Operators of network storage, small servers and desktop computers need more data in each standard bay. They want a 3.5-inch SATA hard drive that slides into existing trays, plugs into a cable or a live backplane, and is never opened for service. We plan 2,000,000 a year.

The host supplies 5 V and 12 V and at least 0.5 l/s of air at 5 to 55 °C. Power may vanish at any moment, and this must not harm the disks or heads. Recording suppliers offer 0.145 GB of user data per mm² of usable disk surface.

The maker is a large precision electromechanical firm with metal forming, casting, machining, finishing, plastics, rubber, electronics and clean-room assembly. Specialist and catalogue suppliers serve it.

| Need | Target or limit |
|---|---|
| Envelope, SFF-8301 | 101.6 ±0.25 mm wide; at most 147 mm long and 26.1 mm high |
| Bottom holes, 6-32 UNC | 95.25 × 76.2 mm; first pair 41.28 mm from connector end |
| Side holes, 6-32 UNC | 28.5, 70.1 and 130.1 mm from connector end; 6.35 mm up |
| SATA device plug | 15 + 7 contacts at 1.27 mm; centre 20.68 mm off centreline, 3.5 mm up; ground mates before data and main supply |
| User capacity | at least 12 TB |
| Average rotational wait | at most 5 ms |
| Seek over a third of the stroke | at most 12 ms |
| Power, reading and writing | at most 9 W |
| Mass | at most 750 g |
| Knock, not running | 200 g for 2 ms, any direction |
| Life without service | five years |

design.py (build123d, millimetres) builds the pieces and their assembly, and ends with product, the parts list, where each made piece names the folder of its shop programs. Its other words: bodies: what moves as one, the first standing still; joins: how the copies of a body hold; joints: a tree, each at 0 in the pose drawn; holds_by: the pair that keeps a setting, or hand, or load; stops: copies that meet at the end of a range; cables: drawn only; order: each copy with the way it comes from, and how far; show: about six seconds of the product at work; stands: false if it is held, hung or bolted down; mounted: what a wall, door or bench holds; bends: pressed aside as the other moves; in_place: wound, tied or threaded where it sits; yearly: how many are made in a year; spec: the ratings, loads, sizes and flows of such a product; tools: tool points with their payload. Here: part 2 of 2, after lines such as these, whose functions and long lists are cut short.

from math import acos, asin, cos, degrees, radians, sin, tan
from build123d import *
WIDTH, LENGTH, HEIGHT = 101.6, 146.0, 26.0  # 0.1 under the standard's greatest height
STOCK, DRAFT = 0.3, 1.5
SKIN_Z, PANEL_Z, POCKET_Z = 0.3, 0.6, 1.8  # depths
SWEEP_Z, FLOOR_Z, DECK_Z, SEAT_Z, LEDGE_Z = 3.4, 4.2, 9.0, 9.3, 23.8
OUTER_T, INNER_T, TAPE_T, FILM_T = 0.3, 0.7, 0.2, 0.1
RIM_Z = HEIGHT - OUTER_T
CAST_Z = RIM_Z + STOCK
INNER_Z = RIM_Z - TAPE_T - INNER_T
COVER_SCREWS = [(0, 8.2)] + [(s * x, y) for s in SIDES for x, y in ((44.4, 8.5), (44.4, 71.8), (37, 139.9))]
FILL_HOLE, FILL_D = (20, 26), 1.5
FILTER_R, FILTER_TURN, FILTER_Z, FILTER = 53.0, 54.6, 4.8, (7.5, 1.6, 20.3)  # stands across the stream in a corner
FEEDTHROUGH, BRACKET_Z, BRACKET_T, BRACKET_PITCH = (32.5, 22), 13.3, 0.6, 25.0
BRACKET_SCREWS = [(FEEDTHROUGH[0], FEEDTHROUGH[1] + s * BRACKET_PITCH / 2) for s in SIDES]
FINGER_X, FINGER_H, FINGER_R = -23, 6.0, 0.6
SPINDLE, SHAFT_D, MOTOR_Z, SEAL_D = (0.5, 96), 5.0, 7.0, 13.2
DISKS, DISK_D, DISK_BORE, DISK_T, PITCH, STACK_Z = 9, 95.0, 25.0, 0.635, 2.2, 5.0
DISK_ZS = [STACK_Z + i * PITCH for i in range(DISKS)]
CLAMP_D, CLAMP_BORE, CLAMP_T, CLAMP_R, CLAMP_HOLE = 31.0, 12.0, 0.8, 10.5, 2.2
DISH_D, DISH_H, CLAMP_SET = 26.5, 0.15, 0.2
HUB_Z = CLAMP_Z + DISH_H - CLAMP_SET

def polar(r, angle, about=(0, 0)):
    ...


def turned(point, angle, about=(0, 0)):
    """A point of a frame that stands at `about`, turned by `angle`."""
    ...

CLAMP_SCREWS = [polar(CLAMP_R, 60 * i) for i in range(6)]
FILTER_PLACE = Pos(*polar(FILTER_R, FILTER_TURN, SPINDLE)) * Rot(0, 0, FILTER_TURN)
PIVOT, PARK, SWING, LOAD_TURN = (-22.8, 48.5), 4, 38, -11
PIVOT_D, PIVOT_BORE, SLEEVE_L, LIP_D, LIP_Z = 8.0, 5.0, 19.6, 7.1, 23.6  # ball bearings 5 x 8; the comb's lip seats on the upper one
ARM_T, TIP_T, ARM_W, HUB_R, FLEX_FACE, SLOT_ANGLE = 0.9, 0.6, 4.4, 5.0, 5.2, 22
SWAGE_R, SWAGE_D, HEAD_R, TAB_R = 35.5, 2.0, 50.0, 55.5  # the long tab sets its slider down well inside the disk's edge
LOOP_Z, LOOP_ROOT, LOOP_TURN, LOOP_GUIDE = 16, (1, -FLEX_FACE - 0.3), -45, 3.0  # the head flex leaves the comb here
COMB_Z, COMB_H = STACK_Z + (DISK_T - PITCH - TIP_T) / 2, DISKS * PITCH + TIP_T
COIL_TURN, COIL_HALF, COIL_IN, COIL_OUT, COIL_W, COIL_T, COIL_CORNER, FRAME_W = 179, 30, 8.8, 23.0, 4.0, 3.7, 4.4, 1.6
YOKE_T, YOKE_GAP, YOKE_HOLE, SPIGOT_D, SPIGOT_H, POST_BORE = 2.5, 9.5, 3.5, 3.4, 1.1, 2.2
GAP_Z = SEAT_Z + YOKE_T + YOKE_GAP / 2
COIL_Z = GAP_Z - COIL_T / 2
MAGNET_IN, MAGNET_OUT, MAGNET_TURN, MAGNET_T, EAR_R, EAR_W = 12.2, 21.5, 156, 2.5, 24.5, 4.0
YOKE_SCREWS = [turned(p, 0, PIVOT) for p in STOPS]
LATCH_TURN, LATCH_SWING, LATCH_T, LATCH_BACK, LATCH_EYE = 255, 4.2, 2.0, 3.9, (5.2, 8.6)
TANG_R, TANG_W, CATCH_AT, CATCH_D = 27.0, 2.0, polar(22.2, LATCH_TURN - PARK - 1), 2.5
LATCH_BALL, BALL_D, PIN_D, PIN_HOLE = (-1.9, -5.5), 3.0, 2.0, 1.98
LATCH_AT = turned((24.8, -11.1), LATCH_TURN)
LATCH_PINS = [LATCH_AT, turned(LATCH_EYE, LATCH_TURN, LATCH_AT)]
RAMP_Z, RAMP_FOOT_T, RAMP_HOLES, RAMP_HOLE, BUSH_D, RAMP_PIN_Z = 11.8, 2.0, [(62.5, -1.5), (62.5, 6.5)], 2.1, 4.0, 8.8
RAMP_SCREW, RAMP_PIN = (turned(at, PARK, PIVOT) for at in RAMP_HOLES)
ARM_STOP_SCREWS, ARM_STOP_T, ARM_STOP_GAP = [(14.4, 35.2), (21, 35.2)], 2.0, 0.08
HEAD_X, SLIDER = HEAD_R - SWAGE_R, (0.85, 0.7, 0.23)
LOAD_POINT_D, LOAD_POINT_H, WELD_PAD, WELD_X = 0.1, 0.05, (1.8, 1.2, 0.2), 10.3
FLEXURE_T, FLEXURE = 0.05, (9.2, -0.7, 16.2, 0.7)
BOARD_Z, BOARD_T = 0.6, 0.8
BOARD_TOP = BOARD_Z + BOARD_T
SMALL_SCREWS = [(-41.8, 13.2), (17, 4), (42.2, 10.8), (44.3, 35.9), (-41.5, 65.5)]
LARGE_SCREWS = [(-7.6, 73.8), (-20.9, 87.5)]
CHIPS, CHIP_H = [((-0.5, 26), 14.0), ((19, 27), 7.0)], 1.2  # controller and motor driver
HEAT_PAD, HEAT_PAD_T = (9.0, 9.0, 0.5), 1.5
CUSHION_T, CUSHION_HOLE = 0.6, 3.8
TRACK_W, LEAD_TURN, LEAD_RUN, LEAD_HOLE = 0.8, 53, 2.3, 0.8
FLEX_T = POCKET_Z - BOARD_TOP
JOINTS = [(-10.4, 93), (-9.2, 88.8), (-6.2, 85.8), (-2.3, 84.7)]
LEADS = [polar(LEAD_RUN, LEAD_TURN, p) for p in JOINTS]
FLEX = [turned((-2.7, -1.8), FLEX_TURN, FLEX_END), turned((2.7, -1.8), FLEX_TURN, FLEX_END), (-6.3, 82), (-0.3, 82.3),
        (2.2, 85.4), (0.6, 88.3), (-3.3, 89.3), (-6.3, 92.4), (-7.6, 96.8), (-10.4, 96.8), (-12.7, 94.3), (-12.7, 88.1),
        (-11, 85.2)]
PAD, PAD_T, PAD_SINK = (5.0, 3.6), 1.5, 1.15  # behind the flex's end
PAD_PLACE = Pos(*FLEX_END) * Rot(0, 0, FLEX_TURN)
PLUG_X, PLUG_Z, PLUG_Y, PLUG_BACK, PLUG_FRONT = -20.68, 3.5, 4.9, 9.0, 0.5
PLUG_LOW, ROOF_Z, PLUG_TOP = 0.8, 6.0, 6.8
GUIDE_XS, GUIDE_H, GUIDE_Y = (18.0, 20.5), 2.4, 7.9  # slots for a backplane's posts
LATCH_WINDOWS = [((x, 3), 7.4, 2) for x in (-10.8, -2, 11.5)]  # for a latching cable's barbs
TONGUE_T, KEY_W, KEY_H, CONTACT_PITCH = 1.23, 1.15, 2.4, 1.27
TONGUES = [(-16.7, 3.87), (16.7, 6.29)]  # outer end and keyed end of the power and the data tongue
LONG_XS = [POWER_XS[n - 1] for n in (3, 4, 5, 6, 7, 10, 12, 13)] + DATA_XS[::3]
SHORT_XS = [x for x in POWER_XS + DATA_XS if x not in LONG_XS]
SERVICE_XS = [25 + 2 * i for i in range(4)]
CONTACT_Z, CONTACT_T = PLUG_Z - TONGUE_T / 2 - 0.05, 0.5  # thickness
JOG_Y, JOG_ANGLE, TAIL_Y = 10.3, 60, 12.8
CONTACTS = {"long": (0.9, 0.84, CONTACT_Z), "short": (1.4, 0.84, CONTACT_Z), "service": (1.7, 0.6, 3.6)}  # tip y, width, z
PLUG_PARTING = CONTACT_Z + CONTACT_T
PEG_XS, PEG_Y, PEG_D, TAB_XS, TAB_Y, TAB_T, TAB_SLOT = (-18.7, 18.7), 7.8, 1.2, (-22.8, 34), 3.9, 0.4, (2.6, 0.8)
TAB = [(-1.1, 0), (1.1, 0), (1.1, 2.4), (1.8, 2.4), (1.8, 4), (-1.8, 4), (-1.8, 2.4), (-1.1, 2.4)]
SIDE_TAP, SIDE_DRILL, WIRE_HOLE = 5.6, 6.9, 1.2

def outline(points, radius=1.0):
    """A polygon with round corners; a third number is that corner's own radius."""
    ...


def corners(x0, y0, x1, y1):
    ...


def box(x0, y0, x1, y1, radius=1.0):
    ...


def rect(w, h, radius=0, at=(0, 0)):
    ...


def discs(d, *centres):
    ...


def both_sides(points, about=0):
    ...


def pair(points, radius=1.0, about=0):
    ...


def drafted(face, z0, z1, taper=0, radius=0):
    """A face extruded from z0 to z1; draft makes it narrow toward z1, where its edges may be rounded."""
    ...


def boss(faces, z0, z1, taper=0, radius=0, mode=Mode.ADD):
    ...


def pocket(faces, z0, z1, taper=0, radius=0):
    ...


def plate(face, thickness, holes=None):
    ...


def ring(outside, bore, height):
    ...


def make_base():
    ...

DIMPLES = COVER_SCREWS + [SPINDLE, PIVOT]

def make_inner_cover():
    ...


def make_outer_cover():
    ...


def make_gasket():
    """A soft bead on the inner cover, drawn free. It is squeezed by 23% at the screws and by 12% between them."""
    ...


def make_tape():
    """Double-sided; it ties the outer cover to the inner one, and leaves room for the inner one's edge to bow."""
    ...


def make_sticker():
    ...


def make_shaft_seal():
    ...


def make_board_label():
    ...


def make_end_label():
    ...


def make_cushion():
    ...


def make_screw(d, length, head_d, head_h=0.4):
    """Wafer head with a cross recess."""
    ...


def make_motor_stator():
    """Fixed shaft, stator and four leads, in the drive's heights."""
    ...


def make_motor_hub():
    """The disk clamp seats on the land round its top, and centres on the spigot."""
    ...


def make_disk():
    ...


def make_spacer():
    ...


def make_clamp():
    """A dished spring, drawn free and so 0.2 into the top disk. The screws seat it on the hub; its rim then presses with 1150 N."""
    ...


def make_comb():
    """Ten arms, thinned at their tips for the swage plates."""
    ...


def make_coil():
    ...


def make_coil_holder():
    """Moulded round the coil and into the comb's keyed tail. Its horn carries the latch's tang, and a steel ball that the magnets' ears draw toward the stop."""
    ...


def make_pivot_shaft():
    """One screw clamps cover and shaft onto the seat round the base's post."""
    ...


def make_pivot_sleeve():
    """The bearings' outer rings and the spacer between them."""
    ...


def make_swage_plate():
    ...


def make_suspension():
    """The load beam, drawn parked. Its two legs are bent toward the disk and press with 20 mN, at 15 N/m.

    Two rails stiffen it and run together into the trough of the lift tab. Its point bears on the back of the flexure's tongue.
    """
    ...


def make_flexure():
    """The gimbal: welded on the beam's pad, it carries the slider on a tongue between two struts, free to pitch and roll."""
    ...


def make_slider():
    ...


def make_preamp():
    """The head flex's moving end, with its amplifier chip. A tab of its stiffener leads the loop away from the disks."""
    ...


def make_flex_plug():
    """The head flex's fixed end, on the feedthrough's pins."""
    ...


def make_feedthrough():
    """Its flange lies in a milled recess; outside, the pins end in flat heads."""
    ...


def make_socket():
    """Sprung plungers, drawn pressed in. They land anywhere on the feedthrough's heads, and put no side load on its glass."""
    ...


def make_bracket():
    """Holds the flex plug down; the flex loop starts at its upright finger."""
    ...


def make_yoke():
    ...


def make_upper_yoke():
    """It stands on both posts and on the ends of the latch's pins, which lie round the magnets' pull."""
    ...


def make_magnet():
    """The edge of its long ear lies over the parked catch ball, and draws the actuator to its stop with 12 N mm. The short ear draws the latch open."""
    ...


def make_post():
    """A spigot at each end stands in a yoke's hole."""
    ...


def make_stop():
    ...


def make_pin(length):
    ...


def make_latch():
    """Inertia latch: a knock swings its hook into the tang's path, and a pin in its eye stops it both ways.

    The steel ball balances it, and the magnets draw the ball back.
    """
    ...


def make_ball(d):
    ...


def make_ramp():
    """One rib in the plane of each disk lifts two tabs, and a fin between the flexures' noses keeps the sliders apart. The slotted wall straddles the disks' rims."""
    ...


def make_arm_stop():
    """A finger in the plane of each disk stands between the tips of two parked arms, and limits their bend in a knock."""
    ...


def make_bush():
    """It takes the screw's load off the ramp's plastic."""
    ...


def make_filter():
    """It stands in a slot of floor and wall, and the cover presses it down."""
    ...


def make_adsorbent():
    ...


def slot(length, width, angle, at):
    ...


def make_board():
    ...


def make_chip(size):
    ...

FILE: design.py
def make_heat_pad():
    """Drawn free. Squeezed by 20% between a chip and its pedestal"""
    return plate(rect(*HEAT_PAD), HEAT_PAD_T)


def make_flex_film():
    """The motor flex: four etched tracks, from gilded pads under the board to the motor's leads."""
    return plate(outline(FLEX), FLEX_T, discs(LEAD_HOLE, *LEADS))


def make_pad():
    """Drawn free. Squeezed by 23%, it presses the tracks on the board's pads"""
    return plate(rect(*PAD, 0.5), PAD_T)

def make_resin_plug():
    """Seals a motor lead in its hole, and insulates it"""
    return ring(WIRE_HOLE - 0.04, LEAD_HOLE, SWEEP_Z - POCKET_Z)


def make_bead():
    with BuildPart() as part:
        boss(slot(5, 2.4, 0, (1.1, 0)), 0, -0.9)
        fillet(part.faces().sort_by(Axis.Z)[0].edges(), 0.8)
    return part.part


def make_contact(kind):
    """A blade that jogs down to its solder tail, in the plug's heights."""
    (tip, width, z), t = CONTACTS[kind], CONTACT_T
    foot = JOG_Y + (z - BOARD_TOP) / tan(radians(JOG_ANGLE))
    with BuildPart() as part:
        with BuildSketch(Plane.YZ):
            with BuildLine():
                FilletPolyline((tip, z + t / 2), (JOG_Y, z + t / 2), (foot, BOARD_TOP + t / 2), (TAIL_Y, BOARD_TOP + t / 2), radius=1.5 * t)
                offset(amount=t / 2, side=Side.BOTH, kind=Kind.ARC)
            make_face()
            with Locations((tip, 0)):
                Rectangle(TAIL_Y - tip, 10, align=Align.MIN, mode=Mode.INTERSECT)
        extrude(amount=width / 2, both=True)
        chamfer(part.edges().filter_by(Axis.Z).group_by(Axis.Y)[0], width / 4)
    return part.part


def make_tab():
    """The plug's solder tab, flat."""
    return plate(outline(TAB, 0.2), TAB_T)


CONTACT_XS = {"long": LONG_XS, "short": SHORT_XS, "service": SERVICE_XS}
TAB_PLACES = [Plane((x - TAB_T / 2, TAB_Y, BOARD_Z), (0, 1, 0), (1, 0, 0)).location for x in TAB_XS]


def plug_inserts():
    contacts, tab = {kind: make_contact(kind) for kind in CONTACTS}, make_tab()
    return [Pos(x, 0) * contacts[kind] for kind, xs in CONTACT_XS.items() for x in xs] + [place * tab for place in TAB_PLACES]

def plug_body():
    low, high = PLUG_Z - TONGUE_T / 2, PLUG_Z + TONGUE_T / 2
    back = [(-24, 1.2), (-21.1, 1.2), (-21.1, PLUG_Y), (32.5, PLUG_Y), (32.6, 1.2), (35.1, 1.2), (35.1, PLUG_BACK), (-24, PLUG_BACK)]
    hood = both_sides([(18.6, PLUG_LOW), (18.6, ROOF_Z)]) + [(-21.4, PLUG_LOW), (-21.4, PLUG_TOP), (33, PLUG_TOP), (33, ROOF_Z), (23.4, ROOF_Z), (23.4, PLUG_LOW)]
    with BuildPart() as part:
        # Back, with a wing over each of the board's ears and two pegs
        for z in (BOARD_TOP, PLUG_TOP):
            boss(outline(back, 0), PLUG_PARTING, z, 0.7)
        boss([box(-21.4, PLUG_Y, 32.5, 5.9, 0)] + discs(PEG_D, *[(x, PEG_Y) for x in PEG_XS]), BOARD_TOP, PLUG_LOW)
        # Hood, keyed tongues, and guide slots with chamfered mouths
        with Locations(Rot(90, 0, 0)):
            add(drafted(outline(hood, 0), -PLUG_Y - 0.1, -PLUG_FRONT, 0.6))
            for end, key in TONGUES:
                inner = key - KEY_W if end < key else key + KEY_W
                ell = [(end, low), (inner, low), (inner, high - KEY_H), (key, high - KEY_H), (key, high), (end, high)]
                tongue = drafted(outline(ell, 0), -PLUG_Y - 0.1, -PLUG_FRONT, 0.6)
                add(tongue.chamfer(0.2, None, tongue.faces().sort_by(Axis.Z)[-1].edges()))
            guides = pair(corners(GUIDE_XS[0], PLUG_Z - GUIDE_H / 2, GUIDE_XS[1], PLUG_Z + GUIDE_H / 2), 0)
            pocket(guides, -GUIDE_Y, 0, -0.6)
            pocket(guides, -PLUG_FRONT - 0.7, 0, -30)
        pocket([rect(w, h, 0, at) for at, w, h in LATCH_WINDOWS], ROOF_Z - 0.1, PLUG_TOP)
    return part.part

def make_plug():
    with BuildPart() as part:
        add(plug_body())
        add(plug_inserts(), mode=Mode.SUBTRACT)
    return part.part


POSE = Pos(0, 0, LENGTH) * Rot(-90, 0, 0)
FLIP, GASKET_FLIP = Rot(180, 0, 0), Rot(0, 180, 0)
ARM = POSE * Pos(*PIVOT) * Rot(0, 0, PARK)
PLUG = POSE * Pos(PLUG_X, 0)
LATCH_PLACE = POSE * Pos(*turned(LATCH_AT, 0, PIVOT), GAP_Z) * Rot(0, 0, LATCH_TURN - LATCH_SWING)
ARM_ZS = [COMB_Z + i * PITCH for i in range(DISKS + 1)]
BEAMS = [ARM * Pos(SWAGE_R, 0, z + TIP_T) for z in ARM_ZS[:-1]] + [ARM * Pos(SWAGE_R, 0, z) * FLIP for z in ARM_ZS[1:]]
TOP_YOKE_Z = SEAT_Z + YOKE_T + YOKE_GAP


def on(centre, z):
    return POSE * Pos(*centre, z)


if __name__ == "__main__":
    disk, spacer, magnet, post, stop, pin = make_disk(), make_spacer(), make_magnet(), make_post(), make_stop(), make_pin(YOKE_T + YOKE_GAP)
    swage_plate, suspension, flexure, slider = make_swage_plate(), make_suspension(), make_flexure(), make_slider()
    sticker, bead, tab, resin_plug, heat_pad = make_sticker(), make_bead(), make_tab(), make_resin_plug(), make_heat_pad()
    long_contact, short_contact, service_pin = make_contact("long"), make_contact("short"), make_contact("service")
    small_screw, large_screw, yoke_screw = make_screw(1.6, 4, 3.5), make_screw(2, 1.8, 4.6), make_screw(2, 18, 4.6)
    screw, ramp_screw, pivot_screw = make_screw(2, 4, 3.8), make_screw(2, 5, 3.8), make_screw(2, 18, 3.8)
    assembly = Compound(children=[
        POSE * make_base(),  # Base-1
        on((0, 0), INNER_Z) * GASKET_FLIP * make_gasket(),  # Gasket-1
        on((0, 0), INNER_Z) * make_inner_cover(),  # Inner cover-1
        *[on(at, LEDGE_Z + INNER_T) * screw for at in COVER_SCREWS + [SPINDLE]],  # Cover screw
        on(PIVOT, LEDGE_Z + INNER_T) * pivot_screw,  # Pivot screw-1
        *[on(at, INNER_Z + INNER_T) * sticker for at in DIMPLES + [FILL_HOLE]],  # Seal sticker
        on((0, 0), INNER_Z + INNER_T) * make_tape(),  # Cover tape-1
        on((0, 0), RIM_Z) * make_outer_cover(),  # Outer cover-1
        on((0, 0), FILTER_Z) * FILTER_PLACE * make_filter(),  # Recirculation filter-1
        on((20, 14), INNER_Z - 5) * make_adsorbent(),  # Adsorbent pack-1
        on(FEEDTHROUGH, 0) * make_feedthrough(),  # Feedthrough-1
        on(SPINDLE, 0) * make_motor_stator(),  # Motor stator-1
        on(SPINDLE, 0) * make_motor_hub(),  # Motor hub-1
        *[on(SPINDLE, z) * disk for z in DISK_ZS],  # Disk
        *[on(SPINDLE, z + DISK_T) * spacer for z in DISK_ZS[:-1]],  # Spacer ring
        on(SPINDLE, HUB_Z - DISH_H) * make_clamp(),  # Disk clamp-1
        *[on(SPINDLE, HUB_Z + CLAMP_T) * Pos(*at) * screw for at in CLAMP_SCREWS],  # Clamp screw
        on(PIVOT, 0) * make_pivot_shaft(),  # Pivot shaft-1
        ARM * Pos(0, 0, LIP_Z - SLEEVE_L) * make_pivot_sleeve(),  # Pivot sleeve-1
        ARM * Pos(0, 0, COMB_Z) * make_comb(),  # Comb-1
        ARM * Pos(*CATCH_AT, GAP_Z) * make_ball(CATCH_D),  # Catch ball-1
        ARM * Pos(0, 0, COIL_Z) * make_coil(),  # Voice coil-1
        ARM * Pos(0, 0, COIL_Z) * make_coil_holder(),  # Coil holder-1
        ARM * Pos(0, 0, COMB_Z) * make_preamp(),  # Preamplifier-1
        *[place * swage_plate for place in BEAMS],  # Swage plate
        *[place * suspension for place in BEAMS],  # Suspension
        *[place * Pos(0, 0, LOAD_POINT_H) * flexure for place in BEAMS],  # Flexure
        *[place * Pos(HEAD_X, 0, LOAD_POINT_H + FLEXURE_T) * slider for place in BEAMS],  # Head slider
        on(PIVOT, SEAT_Z) * make_yoke(),  # Yoke-1
        on(PIVOT, TOP_YOKE_Z) * make_upper_yoke(),  # Upper yoke-1
        *[on(PIVOT, z) * magnet for z in (SEAT_Z + YOKE_T, TOP_YOKE_Z - MAGNET_T)],  # Magnet
        *[on(at, SEAT_Z + YOKE_T) * post for at in YOKE_SCREWS],  # Yoke post
        *[on(at, SEAT_Z + YOKE_T) * stop for at in YOKE_SCREWS],  # Crash stop
        *[on(at, TOP_YOKE_Z + YOKE_T) * yoke_screw for at in YOKE_SCREWS],  # Yoke screw
        *[on(PIVOT, SEAT_Z) * Pos(*at) * pin for at in LATCH_PINS],  # Latch pin
        LATCH_PLACE * make_latch(),  # Latch-1
        LATCH_PLACE * Pos(*LATCH_BALL) * make_ball(BALL_D),  # Latch ball-1
        ARM * Pos(0, 0, RAMP_Z) * make_ramp(),  # Ramp-1
        on(RAMP_SCREW, RAMP_Z) * make_bush(),  # Ramp bush-1
        on(RAMP_PIN, RAMP_PIN_Z) * make_pin(6),  # Ramp pin-1
        on(RAMP_SCREW, RAMP_Z + RAMP_FOOT_T) * ramp_screw,  # Ramp screw-1
        POSE * make_arm_stop(),  # Arm stop-1
        *[on(at, BRACKET_Z + ARM_STOP_T) * ramp_screw for at in ARM_STOP_SCREWS],  # Arm stop screw
        on(FEEDTHROUGH, 0) * make_flex_plug(),  # Flex plug-1
        on(FEEDTHROUGH, BRACKET_Z) * make_bracket(),  # Flex bracket-1
        *[on(at, BRACKET_Z + BRACKET_T) * screw for at in BRACKET_SCREWS],  # Bracket screw
        *[on(at, POCKET_Z) * resin_plug for at in LEADS],  # Resin plug
        on((0, 0), POCKET_Z) * PAD_PLACE * make_pad(),  # Contact pad-1
        on((0, 0), BOARD_TOP) * make_flex_film(),  # Flex film-1
        *[on(at, BOARD_TOP) * Rot(0, 0, LEAD_TURN) * bead for at in JOINTS],  # Resin bead
        on(SPINDLE, PANEL_Z - FILM_T) * make_shaft_seal(),  # Shaft seal-1
        on((0, 0), POCKET_Z - CUSHION_T) * make_cushion(),  # Cushion-1
        on((0, 0), BOARD_Z) * make_board(),  # Board-1
        on(FEEDTHROUGH, BOARD_TOP) * make_socket(),  # Feedthrough socket-1
        on(CHIPS[0][0], BOARD_TOP) * make_chip(CHIPS[0][1]),  # Controller-1
        on(CHIPS[1][0], BOARD_TOP) * make_chip(CHIPS[1][1]),  # Motor driver-1
        *[on(at, BOARD_TOP + CHIP_H) * heat_pad for at, _ in CHIPS],  # Thermal pad
        PLUG * make_plug(),  # Plug housing-1
        *[PLUG * Pos(x, 0) * long_contact for x in LONG_XS],  # Long contact
        *[PLUG * Pos(x, 0) * short_contact for x in SHORT_XS],  # Short contact
        *[PLUG * Pos(x, 0) * service_pin for x in SERVICE_XS],  # Service pin
        *[PLUG * place * tab for place in TAB_PLACES],  # Solder tab
        *[on(at, BOARD_Z) * FLIP * small_screw for at in SMALL_SCREWS],  # Board screw
        *[on(at, BOARD_Z) * FLIP * large_screw for at in LARGE_SCREWS],  # Contact screw
        on((-28.3, 70), BOARD_Z - FILM_T) * make_board_label(),  # Board label-1
        on((-0.8, LENGTH), CAST_Z) * Rot(-90 - DRAFT, 0, 0) * Pos(0, 9.5) * make_end_label(),  # End label-1
    ])


def point(x, y, z):
    """A point of the drive's frame as the drive stands."""
    return [x, z, LENGTH - y]


def copies(name, count):
    return [f"{name}-{i + 1}" for i in range(count)]


def made(folder, material, finish, **more):
    return {"folder": folder, "material": material, "finish": finish, **more}


def bought(name, material, finish, grams, **more):
    return {"bought": name, "material": material, "finish": finish, "grams": grams, **more}


def wafer_screw(d, pitch, length, head=3.8):
    thread = {"male": True, "d": d, "pitch": pitch, "from": [0, 0, 0], "to": [0, 0, -length]}
    return bought(f"wafer head screw M{d:g}x{length:g}, pitch {pitch:g}, head {head:g} x 0.4", "stainless steel 304", "stainless steel",
                  round(0.007 * d * d * length + 0.04, 2), threads=[thread])


def m2_threads(z, places=((0, 0),)):
    return [{"male": False, "d": 2, "pitch": 0.4, "from": [*at, z], "to": [*at, z - 4.5]} for at in places]


def put(names, way, travel=35, **more):
    return {"put": names.split(", ") if isinstance(names, str) else names, "from": way, "travel": travel, **more}


def along_arm(x, y, z):
    return point(*turned((x, y), PARK, PIVOT), z)


TOP, UNDER = [0, 1, 0], [0, -1, 0]
ARM_WAY = [cos(radians(PARK)), 0, -sin(radians(PARK))]
EDGE_WAY = [-cos(radians(PARK + 6.5)), 0, sin(radians(PARK + 6.5))]  # along an arm's tapered edge, toward the pivot
LOOP_WAY = [-cos(radians(PARK + LOOP_TURN)), 0, sin(radians(PARK + LOOP_TURN))]
FLEX_SIDE = [sin(radians(PARK)), 0, cos(radians(PARK))]
MOTOR = "fluid-bearing spindle motor 12 V 3 W 7200 rpm, three-phase"
HEAD_FLEX = "head flex cable with 18-channel preamplifier 5 V 0.6 W"
PIVOT_UNIT = "sleeveless pivot cartridge 8 x 20, two preloaded ball bearings 5 x 8 x 2.5"
PLATES, SUSPENSIONS, FLEXURES, SLIDERS = (copies(name, 2 * DISKS) for name in ("Swage plate", "Suspension", "Flexure", "Head slider"))
HEADS = dict(zip(copies("head", 2 * DISKS), zip(PLATES, SUSPENSIONS, FLEXURES, SLIDERS, [TOP] * DISKS + [UNDER] * DISKS)))
HOT_CHIPS, HEAT_PADS = ["Controller-1", "Motor driver-1"], copies("Thermal pad", len(CHIPS))
PLUG_METAL = copies("Long contact", 11) + copies("Short contact", 11) + copies("Service pin", 4) + copies("Solder tab", 2)
STICKERS, BEADS, PLUGS = copies("Seal sticker", len(DIMPLES) + 1), copies("Resin bead", len(LEADS)), copies("Resin plug", len(LEADS))
STACK = [name for i in range(DISKS) for name in (f"Disk-{i + 1}", f"Spacer ring-{i + 1}")][:-1] + ["Disk clamp-1"]
LOOP_START = FEEDTHROUGH[0] + FINGER_X - FINGER_R - BRACKET_T, FEEDTHROUGH[1] + 7

product = {
    "name": "3.5-inch SATA hard drive, helium-sealed, nine disks",
    "yearly": 2000000,
    "pieces": {
        "Base": made("base", "aluminium A380", "black paint"),
        "Gasket": made("gasket", "rubber FKM", "black rubber"),
        "Inner cover": made("inner_cover", "stainless steel 304", "stainless steel"),
        "Outer cover": made("outer_cover", "aluminium 3003-H14", "aluminium"),
        "Cover tape": made("cover_tape", "PET", "white plastic"),
        "Contact pad": made("contact_pad", "silicone", "black rubber"),
        "Seal sticker": made("seal_sticker", "PET", "grey plastic"),
        "Shaft seal": made("shaft_seal", "PET", "white plastic"),
        "Board label": made("board_label", "PET", "white plastic"),
        "End label": made("end_label", "PET", "white plastic"),
        "Cushion": made("cushion", "foam", "black foam"),
        "Spacer ring": made("spacer_ring", "stainless steel 304", "stainless steel"),
        "Disk clamp": made("disk_clamp", "stainless spring steel 301", "stainless steel", flexible=True),
        "Comb": made("comb", "aluminium 6061-T6", "aluminium"),
        "Coil holder": made("coil_holder", "PPS-GF40", "black plastic"),
        "Swage plate": made("swage_plate", "stainless steel 304", "stainless steel"),
        "Suspension": made("suspension", "stainless spring steel 301", "stainless steel", flexible=True),
        "Flexure": made("flexure", "stainless spring steel 301", "stainless steel", flexible=True),
        "Yoke": made("yoke", "steel DC01", "nickel"),
        "Upper yoke": made("upper_yoke", "steel DC01", "nickel"),
        "Yoke post": made("yoke_post", "cold-heading steel C10C", "nickel"),
        "Crash stop": made("crash_stop", "rubber FKM", "black rubber"),
        "Latch": made("latch", "acetal (POM)", "white plastic"),
        "Ramp": made("ramp", "acetal (POM)", "#e8b060 plastic"),
        "Arm stop": made("arm_stop", "PPS-GF40", "black plastic"),
        "Flex bracket": made("flex_bracket", "stainless steel 304", "stainless steel"),
        "Flex film": made("flex_film", "FR4", "#1e1408 plastic"),
        "Board": made("board", "FR4", "#0b7f8c plastic"),
        "Plug housing": made("plug_housing", "PPS-GF40", "#25272b plastic"),  # it bears the reflow oven, and is V0 by nature
        "Long contact": made("long_contact", "brass C260", "gold"),
        "Short contact": made("short_contact", "brass C260", "gold"),
        "Service pin": made("service_pin", "brass C260", "gold"),
        "Solder tab": made("solder_tab", "brass C260", "tin"),
        "Motor stator": bought(MOTOR, "steel", "steel", 25, threads=m2_threads(LEDGE_Z)),
        "Motor hub": bought(MOTOR, "stainless steel", "stainless steel", 45, threads=m2_threads(HUB_Z, CLAMP_SCREWS)),
        "Disk": bought("magnetic platter 95 x 25 x 0.635", "aluminium", "chrome", 12),
        "Pivot shaft": bought(PIVOT_UNIT, "stainless steel", "stainless steel", 3),
        "Pivot sleeve": bought(PIVOT_UNIT, "stainless steel", "stainless steel", 3),
        "Voice coil": bought("self-bonded voice coil 12 V 8 ohm", "copper", "copper", 4.5),
        "Magnet": bought("neodymium arc magnet, two poles, 2.5 thick", "neodymium", "nickel", 5),
        "Head slider": bought("read-write head, femto slider", "ceramic", "dark grey plastic", 0.001),
        "Preamplifier": bought(HEAD_FLEX, "polyimide", "#d98a1c plastic", 0.3),
        "Flex plug": bought(HEAD_FLEX + ", 20-way plug", "polyimide", "black plastic", 0.8),
        "Feedthrough": bought("hermetic glass-sealed feedthrough, 20 pins at 1.27", "nickel alloy", "nickel", 2.5),
        "Feedthrough socket": bought("spring-pin connector 2 x 10 at 1.27, 4.5 high when pressed in by 0.5", "LCP", "black plastic", 0.4),
        "Controller": bought("disk controller chip, TQFP-100, 1.4 W", "epoxy", "black plastic", 0.5),
        "Motor driver": bought("spindle and voice coil driver chip, TQFP-48, 2 W", "epoxy", "black plastic", 0.15),
        "Thermal pad": bought("thermal pad 9 x 9 x 1.5, putty-soft, 3 W/mK", "silicone", "grey rubber", 0.35),
        "Recirculation filter": bought("electret filter pad 7.5 x 20", "felt", "white felt", 0.05),
        "Adsorbent pack": bought("carbon and desiccant pack 30 x 12 x 5", "felt", "white felt", 1.5),
        "Resin bead": bought("poured epoxy potting resin", "epoxy resin", "#b9b04a plastic", 0.01),
        "Resin plug": bought("poured epoxy potting resin", "epoxy resin", "#b9b04a plastic", 0.001),
        "Ramp bush": bought("knurled compression limiter for M2, 4 x 2", "brass", "brass", 0.15),
        "Ramp pin": {"bought": "ISO2338 2x6"},

        "Latch pin": {"bought": "ISO2338 2x12"},
        "Latch ball": {"bought": "BALL 3"},
        "Catch ball": {"bought": "BALL 2.5"},
        "Cover screw": wafer_screw(2, 0.4, 4),
        "Pivot screw": wafer_screw(2, 0.4, 18),
        "Clamp screw": wafer_screw(2, 0.4, 4),
        "Bracket screw": wafer_screw(2, 0.4, 4),
        "Ramp screw": wafer_screw(2, 0.4, 5),
        "Arm stop screw": wafer_screw(2, 0.4, 5),
        "Yoke screw": wafer_screw(2, 0.4, 18, 4.6),
        "Board screw": wafer_screw(1.6, 0.35, 4, 3.5),
        "Contact screw": wafer_screw(2, 0.25, 1.8, 4.6),
    },
    "bodies": {
        "frame": ["Base-1"],
        "rotor": ["Motor hub-1"] + STACK + copies("Clamp screw", 6),
        "actuator": ["Comb-1", "Pivot sleeve-1", "Voice coil-1", "Coil holder-1", "Catch ball-1", "Preamplifier-1"] + PLATES + SUSPENSIONS + FLEXURES + SLIDERS,
        "latch": ["Latch-1", "Latch ball-1"],
    },
    "joins": [
        ["Outer cover-1", "Base-1", "weld"],  # laser seam round the rim
        *[[name, "Base-1", "glue"] for name in ("Feedthrough-1", "Motor stator-1", "Flex film-1", "Shaft seal-1", "End label-1", *HEAT_PADS)],
        *[[name, "Inner cover-1", "glue"] for name in STICKERS + ["Gasket-1", "Adsorbent pack-1", "Cover tape-1"]],
        ["Outer cover-1", "Cover tape-1", "glue"],
        *[[plug, name, "glue"] for plug in PLUGS for name in ("Base-1", "Motor stator-1")],
        ["Flex film-1", "Motor stator-1", "solder"], *[[bead, "Flex film-1", "glue"] for bead in BEADS],
        *[[name, "Comb-1", "glue"] for name in ("Pivot sleeve-1", "Preamplifier-1")],
        *[["Coil holder-1", name, "overmould"] for name in ("Comb-1", "Voice coil-1", "Catch ball-1")],
        # A ball swages each collar outward; the foils are joined by laser spot welds
        *[join for base, beam, gimbal, head, _ in HEADS.values()
          for join in ([base, "Comb-1", "crimp"], [beam, base, "weld"], [gimbal, beam, "weld"], [head, gimbal, "glue"])],
        ["Magnet-1", "Yoke-1", "glue"], ["Magnet-2", "Upper yoke-1", "glue"],
        *[[f"Latch pin-{i}", "Yoke-1", "press"] for i in (1, 2)],
        ["Latch-1", "Latch ball-1", "overmould"], ["Ramp-1", "Ramp bush-1", "overmould"], ["Ramp pin-1", "Base-1", "press"],
        *[["Plug housing-1", name, "overmould"] for name in PLUG_METAL],
        *[[name, "Board-1", "solder"] for name in PLUG_METAL + HOT_CHIPS + ["Feedthrough socket-1"]],
        ["Board label-1", "Board-1", "glue"],
    ],
    "joints": [
        {"name": "spindle", "type": "hinge", "on": "frame", "moves": "rotor", "at": point(*SPINDLE, MOTOR_Z), "axis": TOP},
        {"name": "seek", "type": "hinge", "on": "frame", "moves": "actuator", "at": point(*PIVOT, COIL_Z), "axis": TOP,
         "range": [0, SWING], "holds_by": ["Suspension-1", "Ramp-1"]},  # parked; on the disks the servo holds it
        {"name": "latch", "type": "hinge", "on": "frame", "moves": "latch", "at": list(LATCH_PLACE.position), "axis": TOP,
         "range": [0, LATCH_SWING], "holds_by": "load"},  # a knock closes it, and the magnets hold it open
    ],
    "stops": [{"joint": "seek", "at": 0, "between": ["Coil holder-1", "Crash stop-1"]},
              {"joint": "seek", "at": SWING, "between": ["Coil holder-1", "Crash stop-2"]},
              {"joint": "latch", "at": 0, "between": ["Latch-1", "Latch pin-2"]},
              {"joint": "latch", "at": LATCH_SWING, "between": ["Latch-1", "Latch pin-2"]}],
    "bends": [[name, "Ramp-1"] for name in SUSPENSIONS],

    "cables": [
        *[{"d": 0.8, "finish": "#d98a1c plastic", "through": [
            ["frame", point(FEEDTHROUGH[0] - 2.5, FEEDTHROUGH[1] - 2 + i, BRACKET_Z - 1), [-1, 0, 0]],
            ["frame", point(LOOP_START[0] - 0.5, LOOP_START[1] - 3, LOOP_Z + i), [0, 0, -1]],
            ["actuator", along_arm(*polar(LOOP_GUIDE, LOOP_TURN, LOOP_ROOT), LOOP_Z + i), LOOP_WAY]]} for i in range(4)],
        *[{"d": 0.1, "finish": "copper", "through": [
            ["actuator", along_arm(x, y, z), EDGE_WAY] for x, y in ((HEAD_R - 0.4, 0), (SWAGE_R + 6, -2.3), (SWAGE_R - 2, -2.7), (8, -FLEX_FACE - 0.4))]}
          for arm in ARM_ZS[:-1] for z in (arm + TIP_T + 0.1, arm + PITCH - 0.1)],
        # The voice coil's two leads
        *[{"d": 0.3, "finish": "copper", "through": [
            ["actuator", along_arm(*polar(10.5, COIL_TURN + a), COIL_Z + COIL_T), TOP],
            ["actuator", along_arm(1, -FLEX_FACE - 0.3, COIL_Z + COIL_T + dz), ARM_WAY]]} for a, dz in ((10, 2), (18, 1))],
    ],
    "order": [
        put("Base-1", TOP), put("Feedthrough-1", UNDER), put("Motor stator-1, Motor hub-1", TOP), {"put": PLUGS, "in_place": "poured"},
        put("Contact pad-1", UNDER), put("Flex film-1", UNDER),
        {"put": BEADS, "in_place": "poured"}, put("Shaft seal-1", UNDER),
        *[put(name, TOP) for name in STACK], put(copies("Clamp screw", 6), TOP),
        {"group": "lower magnet", "steps": [put("Yoke-1", TOP), put("Magnet-1", TOP), put(copies("Latch pin", 2), TOP)]},
        {"group": "ramp", "steps": [put("Ramp bush-1", TOP), put("Ramp-1", TOP)]},  # moulded round its bush
        put("@lower magnet", TOP), put("Ramp pin-1", TOP),
        {"put": ["@ramp"], "path": [[2 * v for v in FLEX_SIDE], [35 * v for v in TOP]]}, put("Ramp screw-1", TOP),
        *[{"group": name, "steps": [put(beam, way), put(base, way), put(gimbal, way), put(head, way)]} for name, (base, beam, gimbal, head, way) in HEADS.items()],
        {"group": "head stack", "steps": [
            put("Comb-1, Voice coil-1, Catch ball-1", TOP), put("Coil holder-1", TOP),  # the holder is moulded in place
            put("Pivot shaft-1, Pivot sleeve-1", UNDER),
            *[{"put": [f"@{name}"], "path": [[0.25 * v for v in way], [25 * v for v in ARM_WAY]]} for name, (*_, way) in HEADS.items()],
            put("Preamplifier-1", FLEX_SIDE)]},
        # A comb tool holds the tabs at the ribs' heights until they are on the ramp
        put("@head stack", TOP, turn={"at": point(*PIVOT, 0), "axis": TOP, "angle": LOAD_TURN}),
        {"put": ["Arm stop-1"], "path": [[0, 0, 2], [35 * v for v in TOP]]}, put(copies("Arm stop screw", 2), TOP),
        put(copies("Yoke post", 2), TOP), put(copies("Crash stop", 2), TOP),
        {"group": "latch", "steps": [put("Latch ball-1", TOP), put("Latch-1", TOP)]}, put("@latch", TOP),  # moulded round its ball
        {"group": "upper magnet", "steps": [put("Upper yoke-1", TOP), put("Magnet-2", UNDER)]},
        put("@upper magnet", TOP), put(copies("Yoke screw", 2), TOP),
        put("Flex plug-1", TOP), put("Flex bracket-1", TOP), put(copies("Bracket screw", 2), TOP),
        put("Recirculation filter-1", TOP),
        {"group": "cover", "steps": [put("Inner cover-1", TOP), put("Gasket-1", UNDER), put("Adsorbent pack-1", UNDER)]},
        put("@cover", TOP), put(copies("Cover screw", len(DIMPLES) - 1) + ["Pivot screw-1"], TOP), put(STICKERS, TOP),
        put("Cover tape-1", TOP), put("Outer cover-1", TOP),
        {"group": "plug", "steps": [put(PLUG_METAL, TOP), put("Plug housing-1", TOP)]},  # moulded round its contacts
        {"group": "board", "steps": [put("Board-1", TOP), put("@plug", TOP), put(HOT_CHIPS + ["Feedthrough socket-1"], TOP)]},
        put(HEAT_PADS + ["Cushion-1"], UNDER), put("@board", UNDER), put(copies("Board screw", 5) + copies("Contact screw", 2), UNDER),
        put("Board label-1", UNDER), put("End label-1", [0, 0, -1]),
    ],
    "show": [{"move": {"spindle": 720}, "seconds": 1.5},
             {"move": {"spindle": 1800, "seek": SWING}, "seconds": 1.5, "steady": True},
             {"move": {"spindle": 2340, "seek": 12}, "seconds": 0.75, "steady": True},
             {"move": {"spindle": 2880, "seek": 28}, "seconds": 0.75, "steady": True},
             {"move": {"spindle": 3600, "seek": 0}, "seconds": 1.5}],
    "stands": False,
    "mounted": ["Base-1"],
    "spec": {"size": [WIDTH, HEIGHT, LENGTH], "grams": 680, "volts": 12, "watts": 8,  # it takes 5 V as well
             "mates": [["Base-1", "drive 3.5"]],
             "swap": {"pull": [0, 0, -1], "grip": "Base-1", "tools": True},
             "amps": {"Long contact-8": 1.5, "Short contact-7": 1.5}},
}
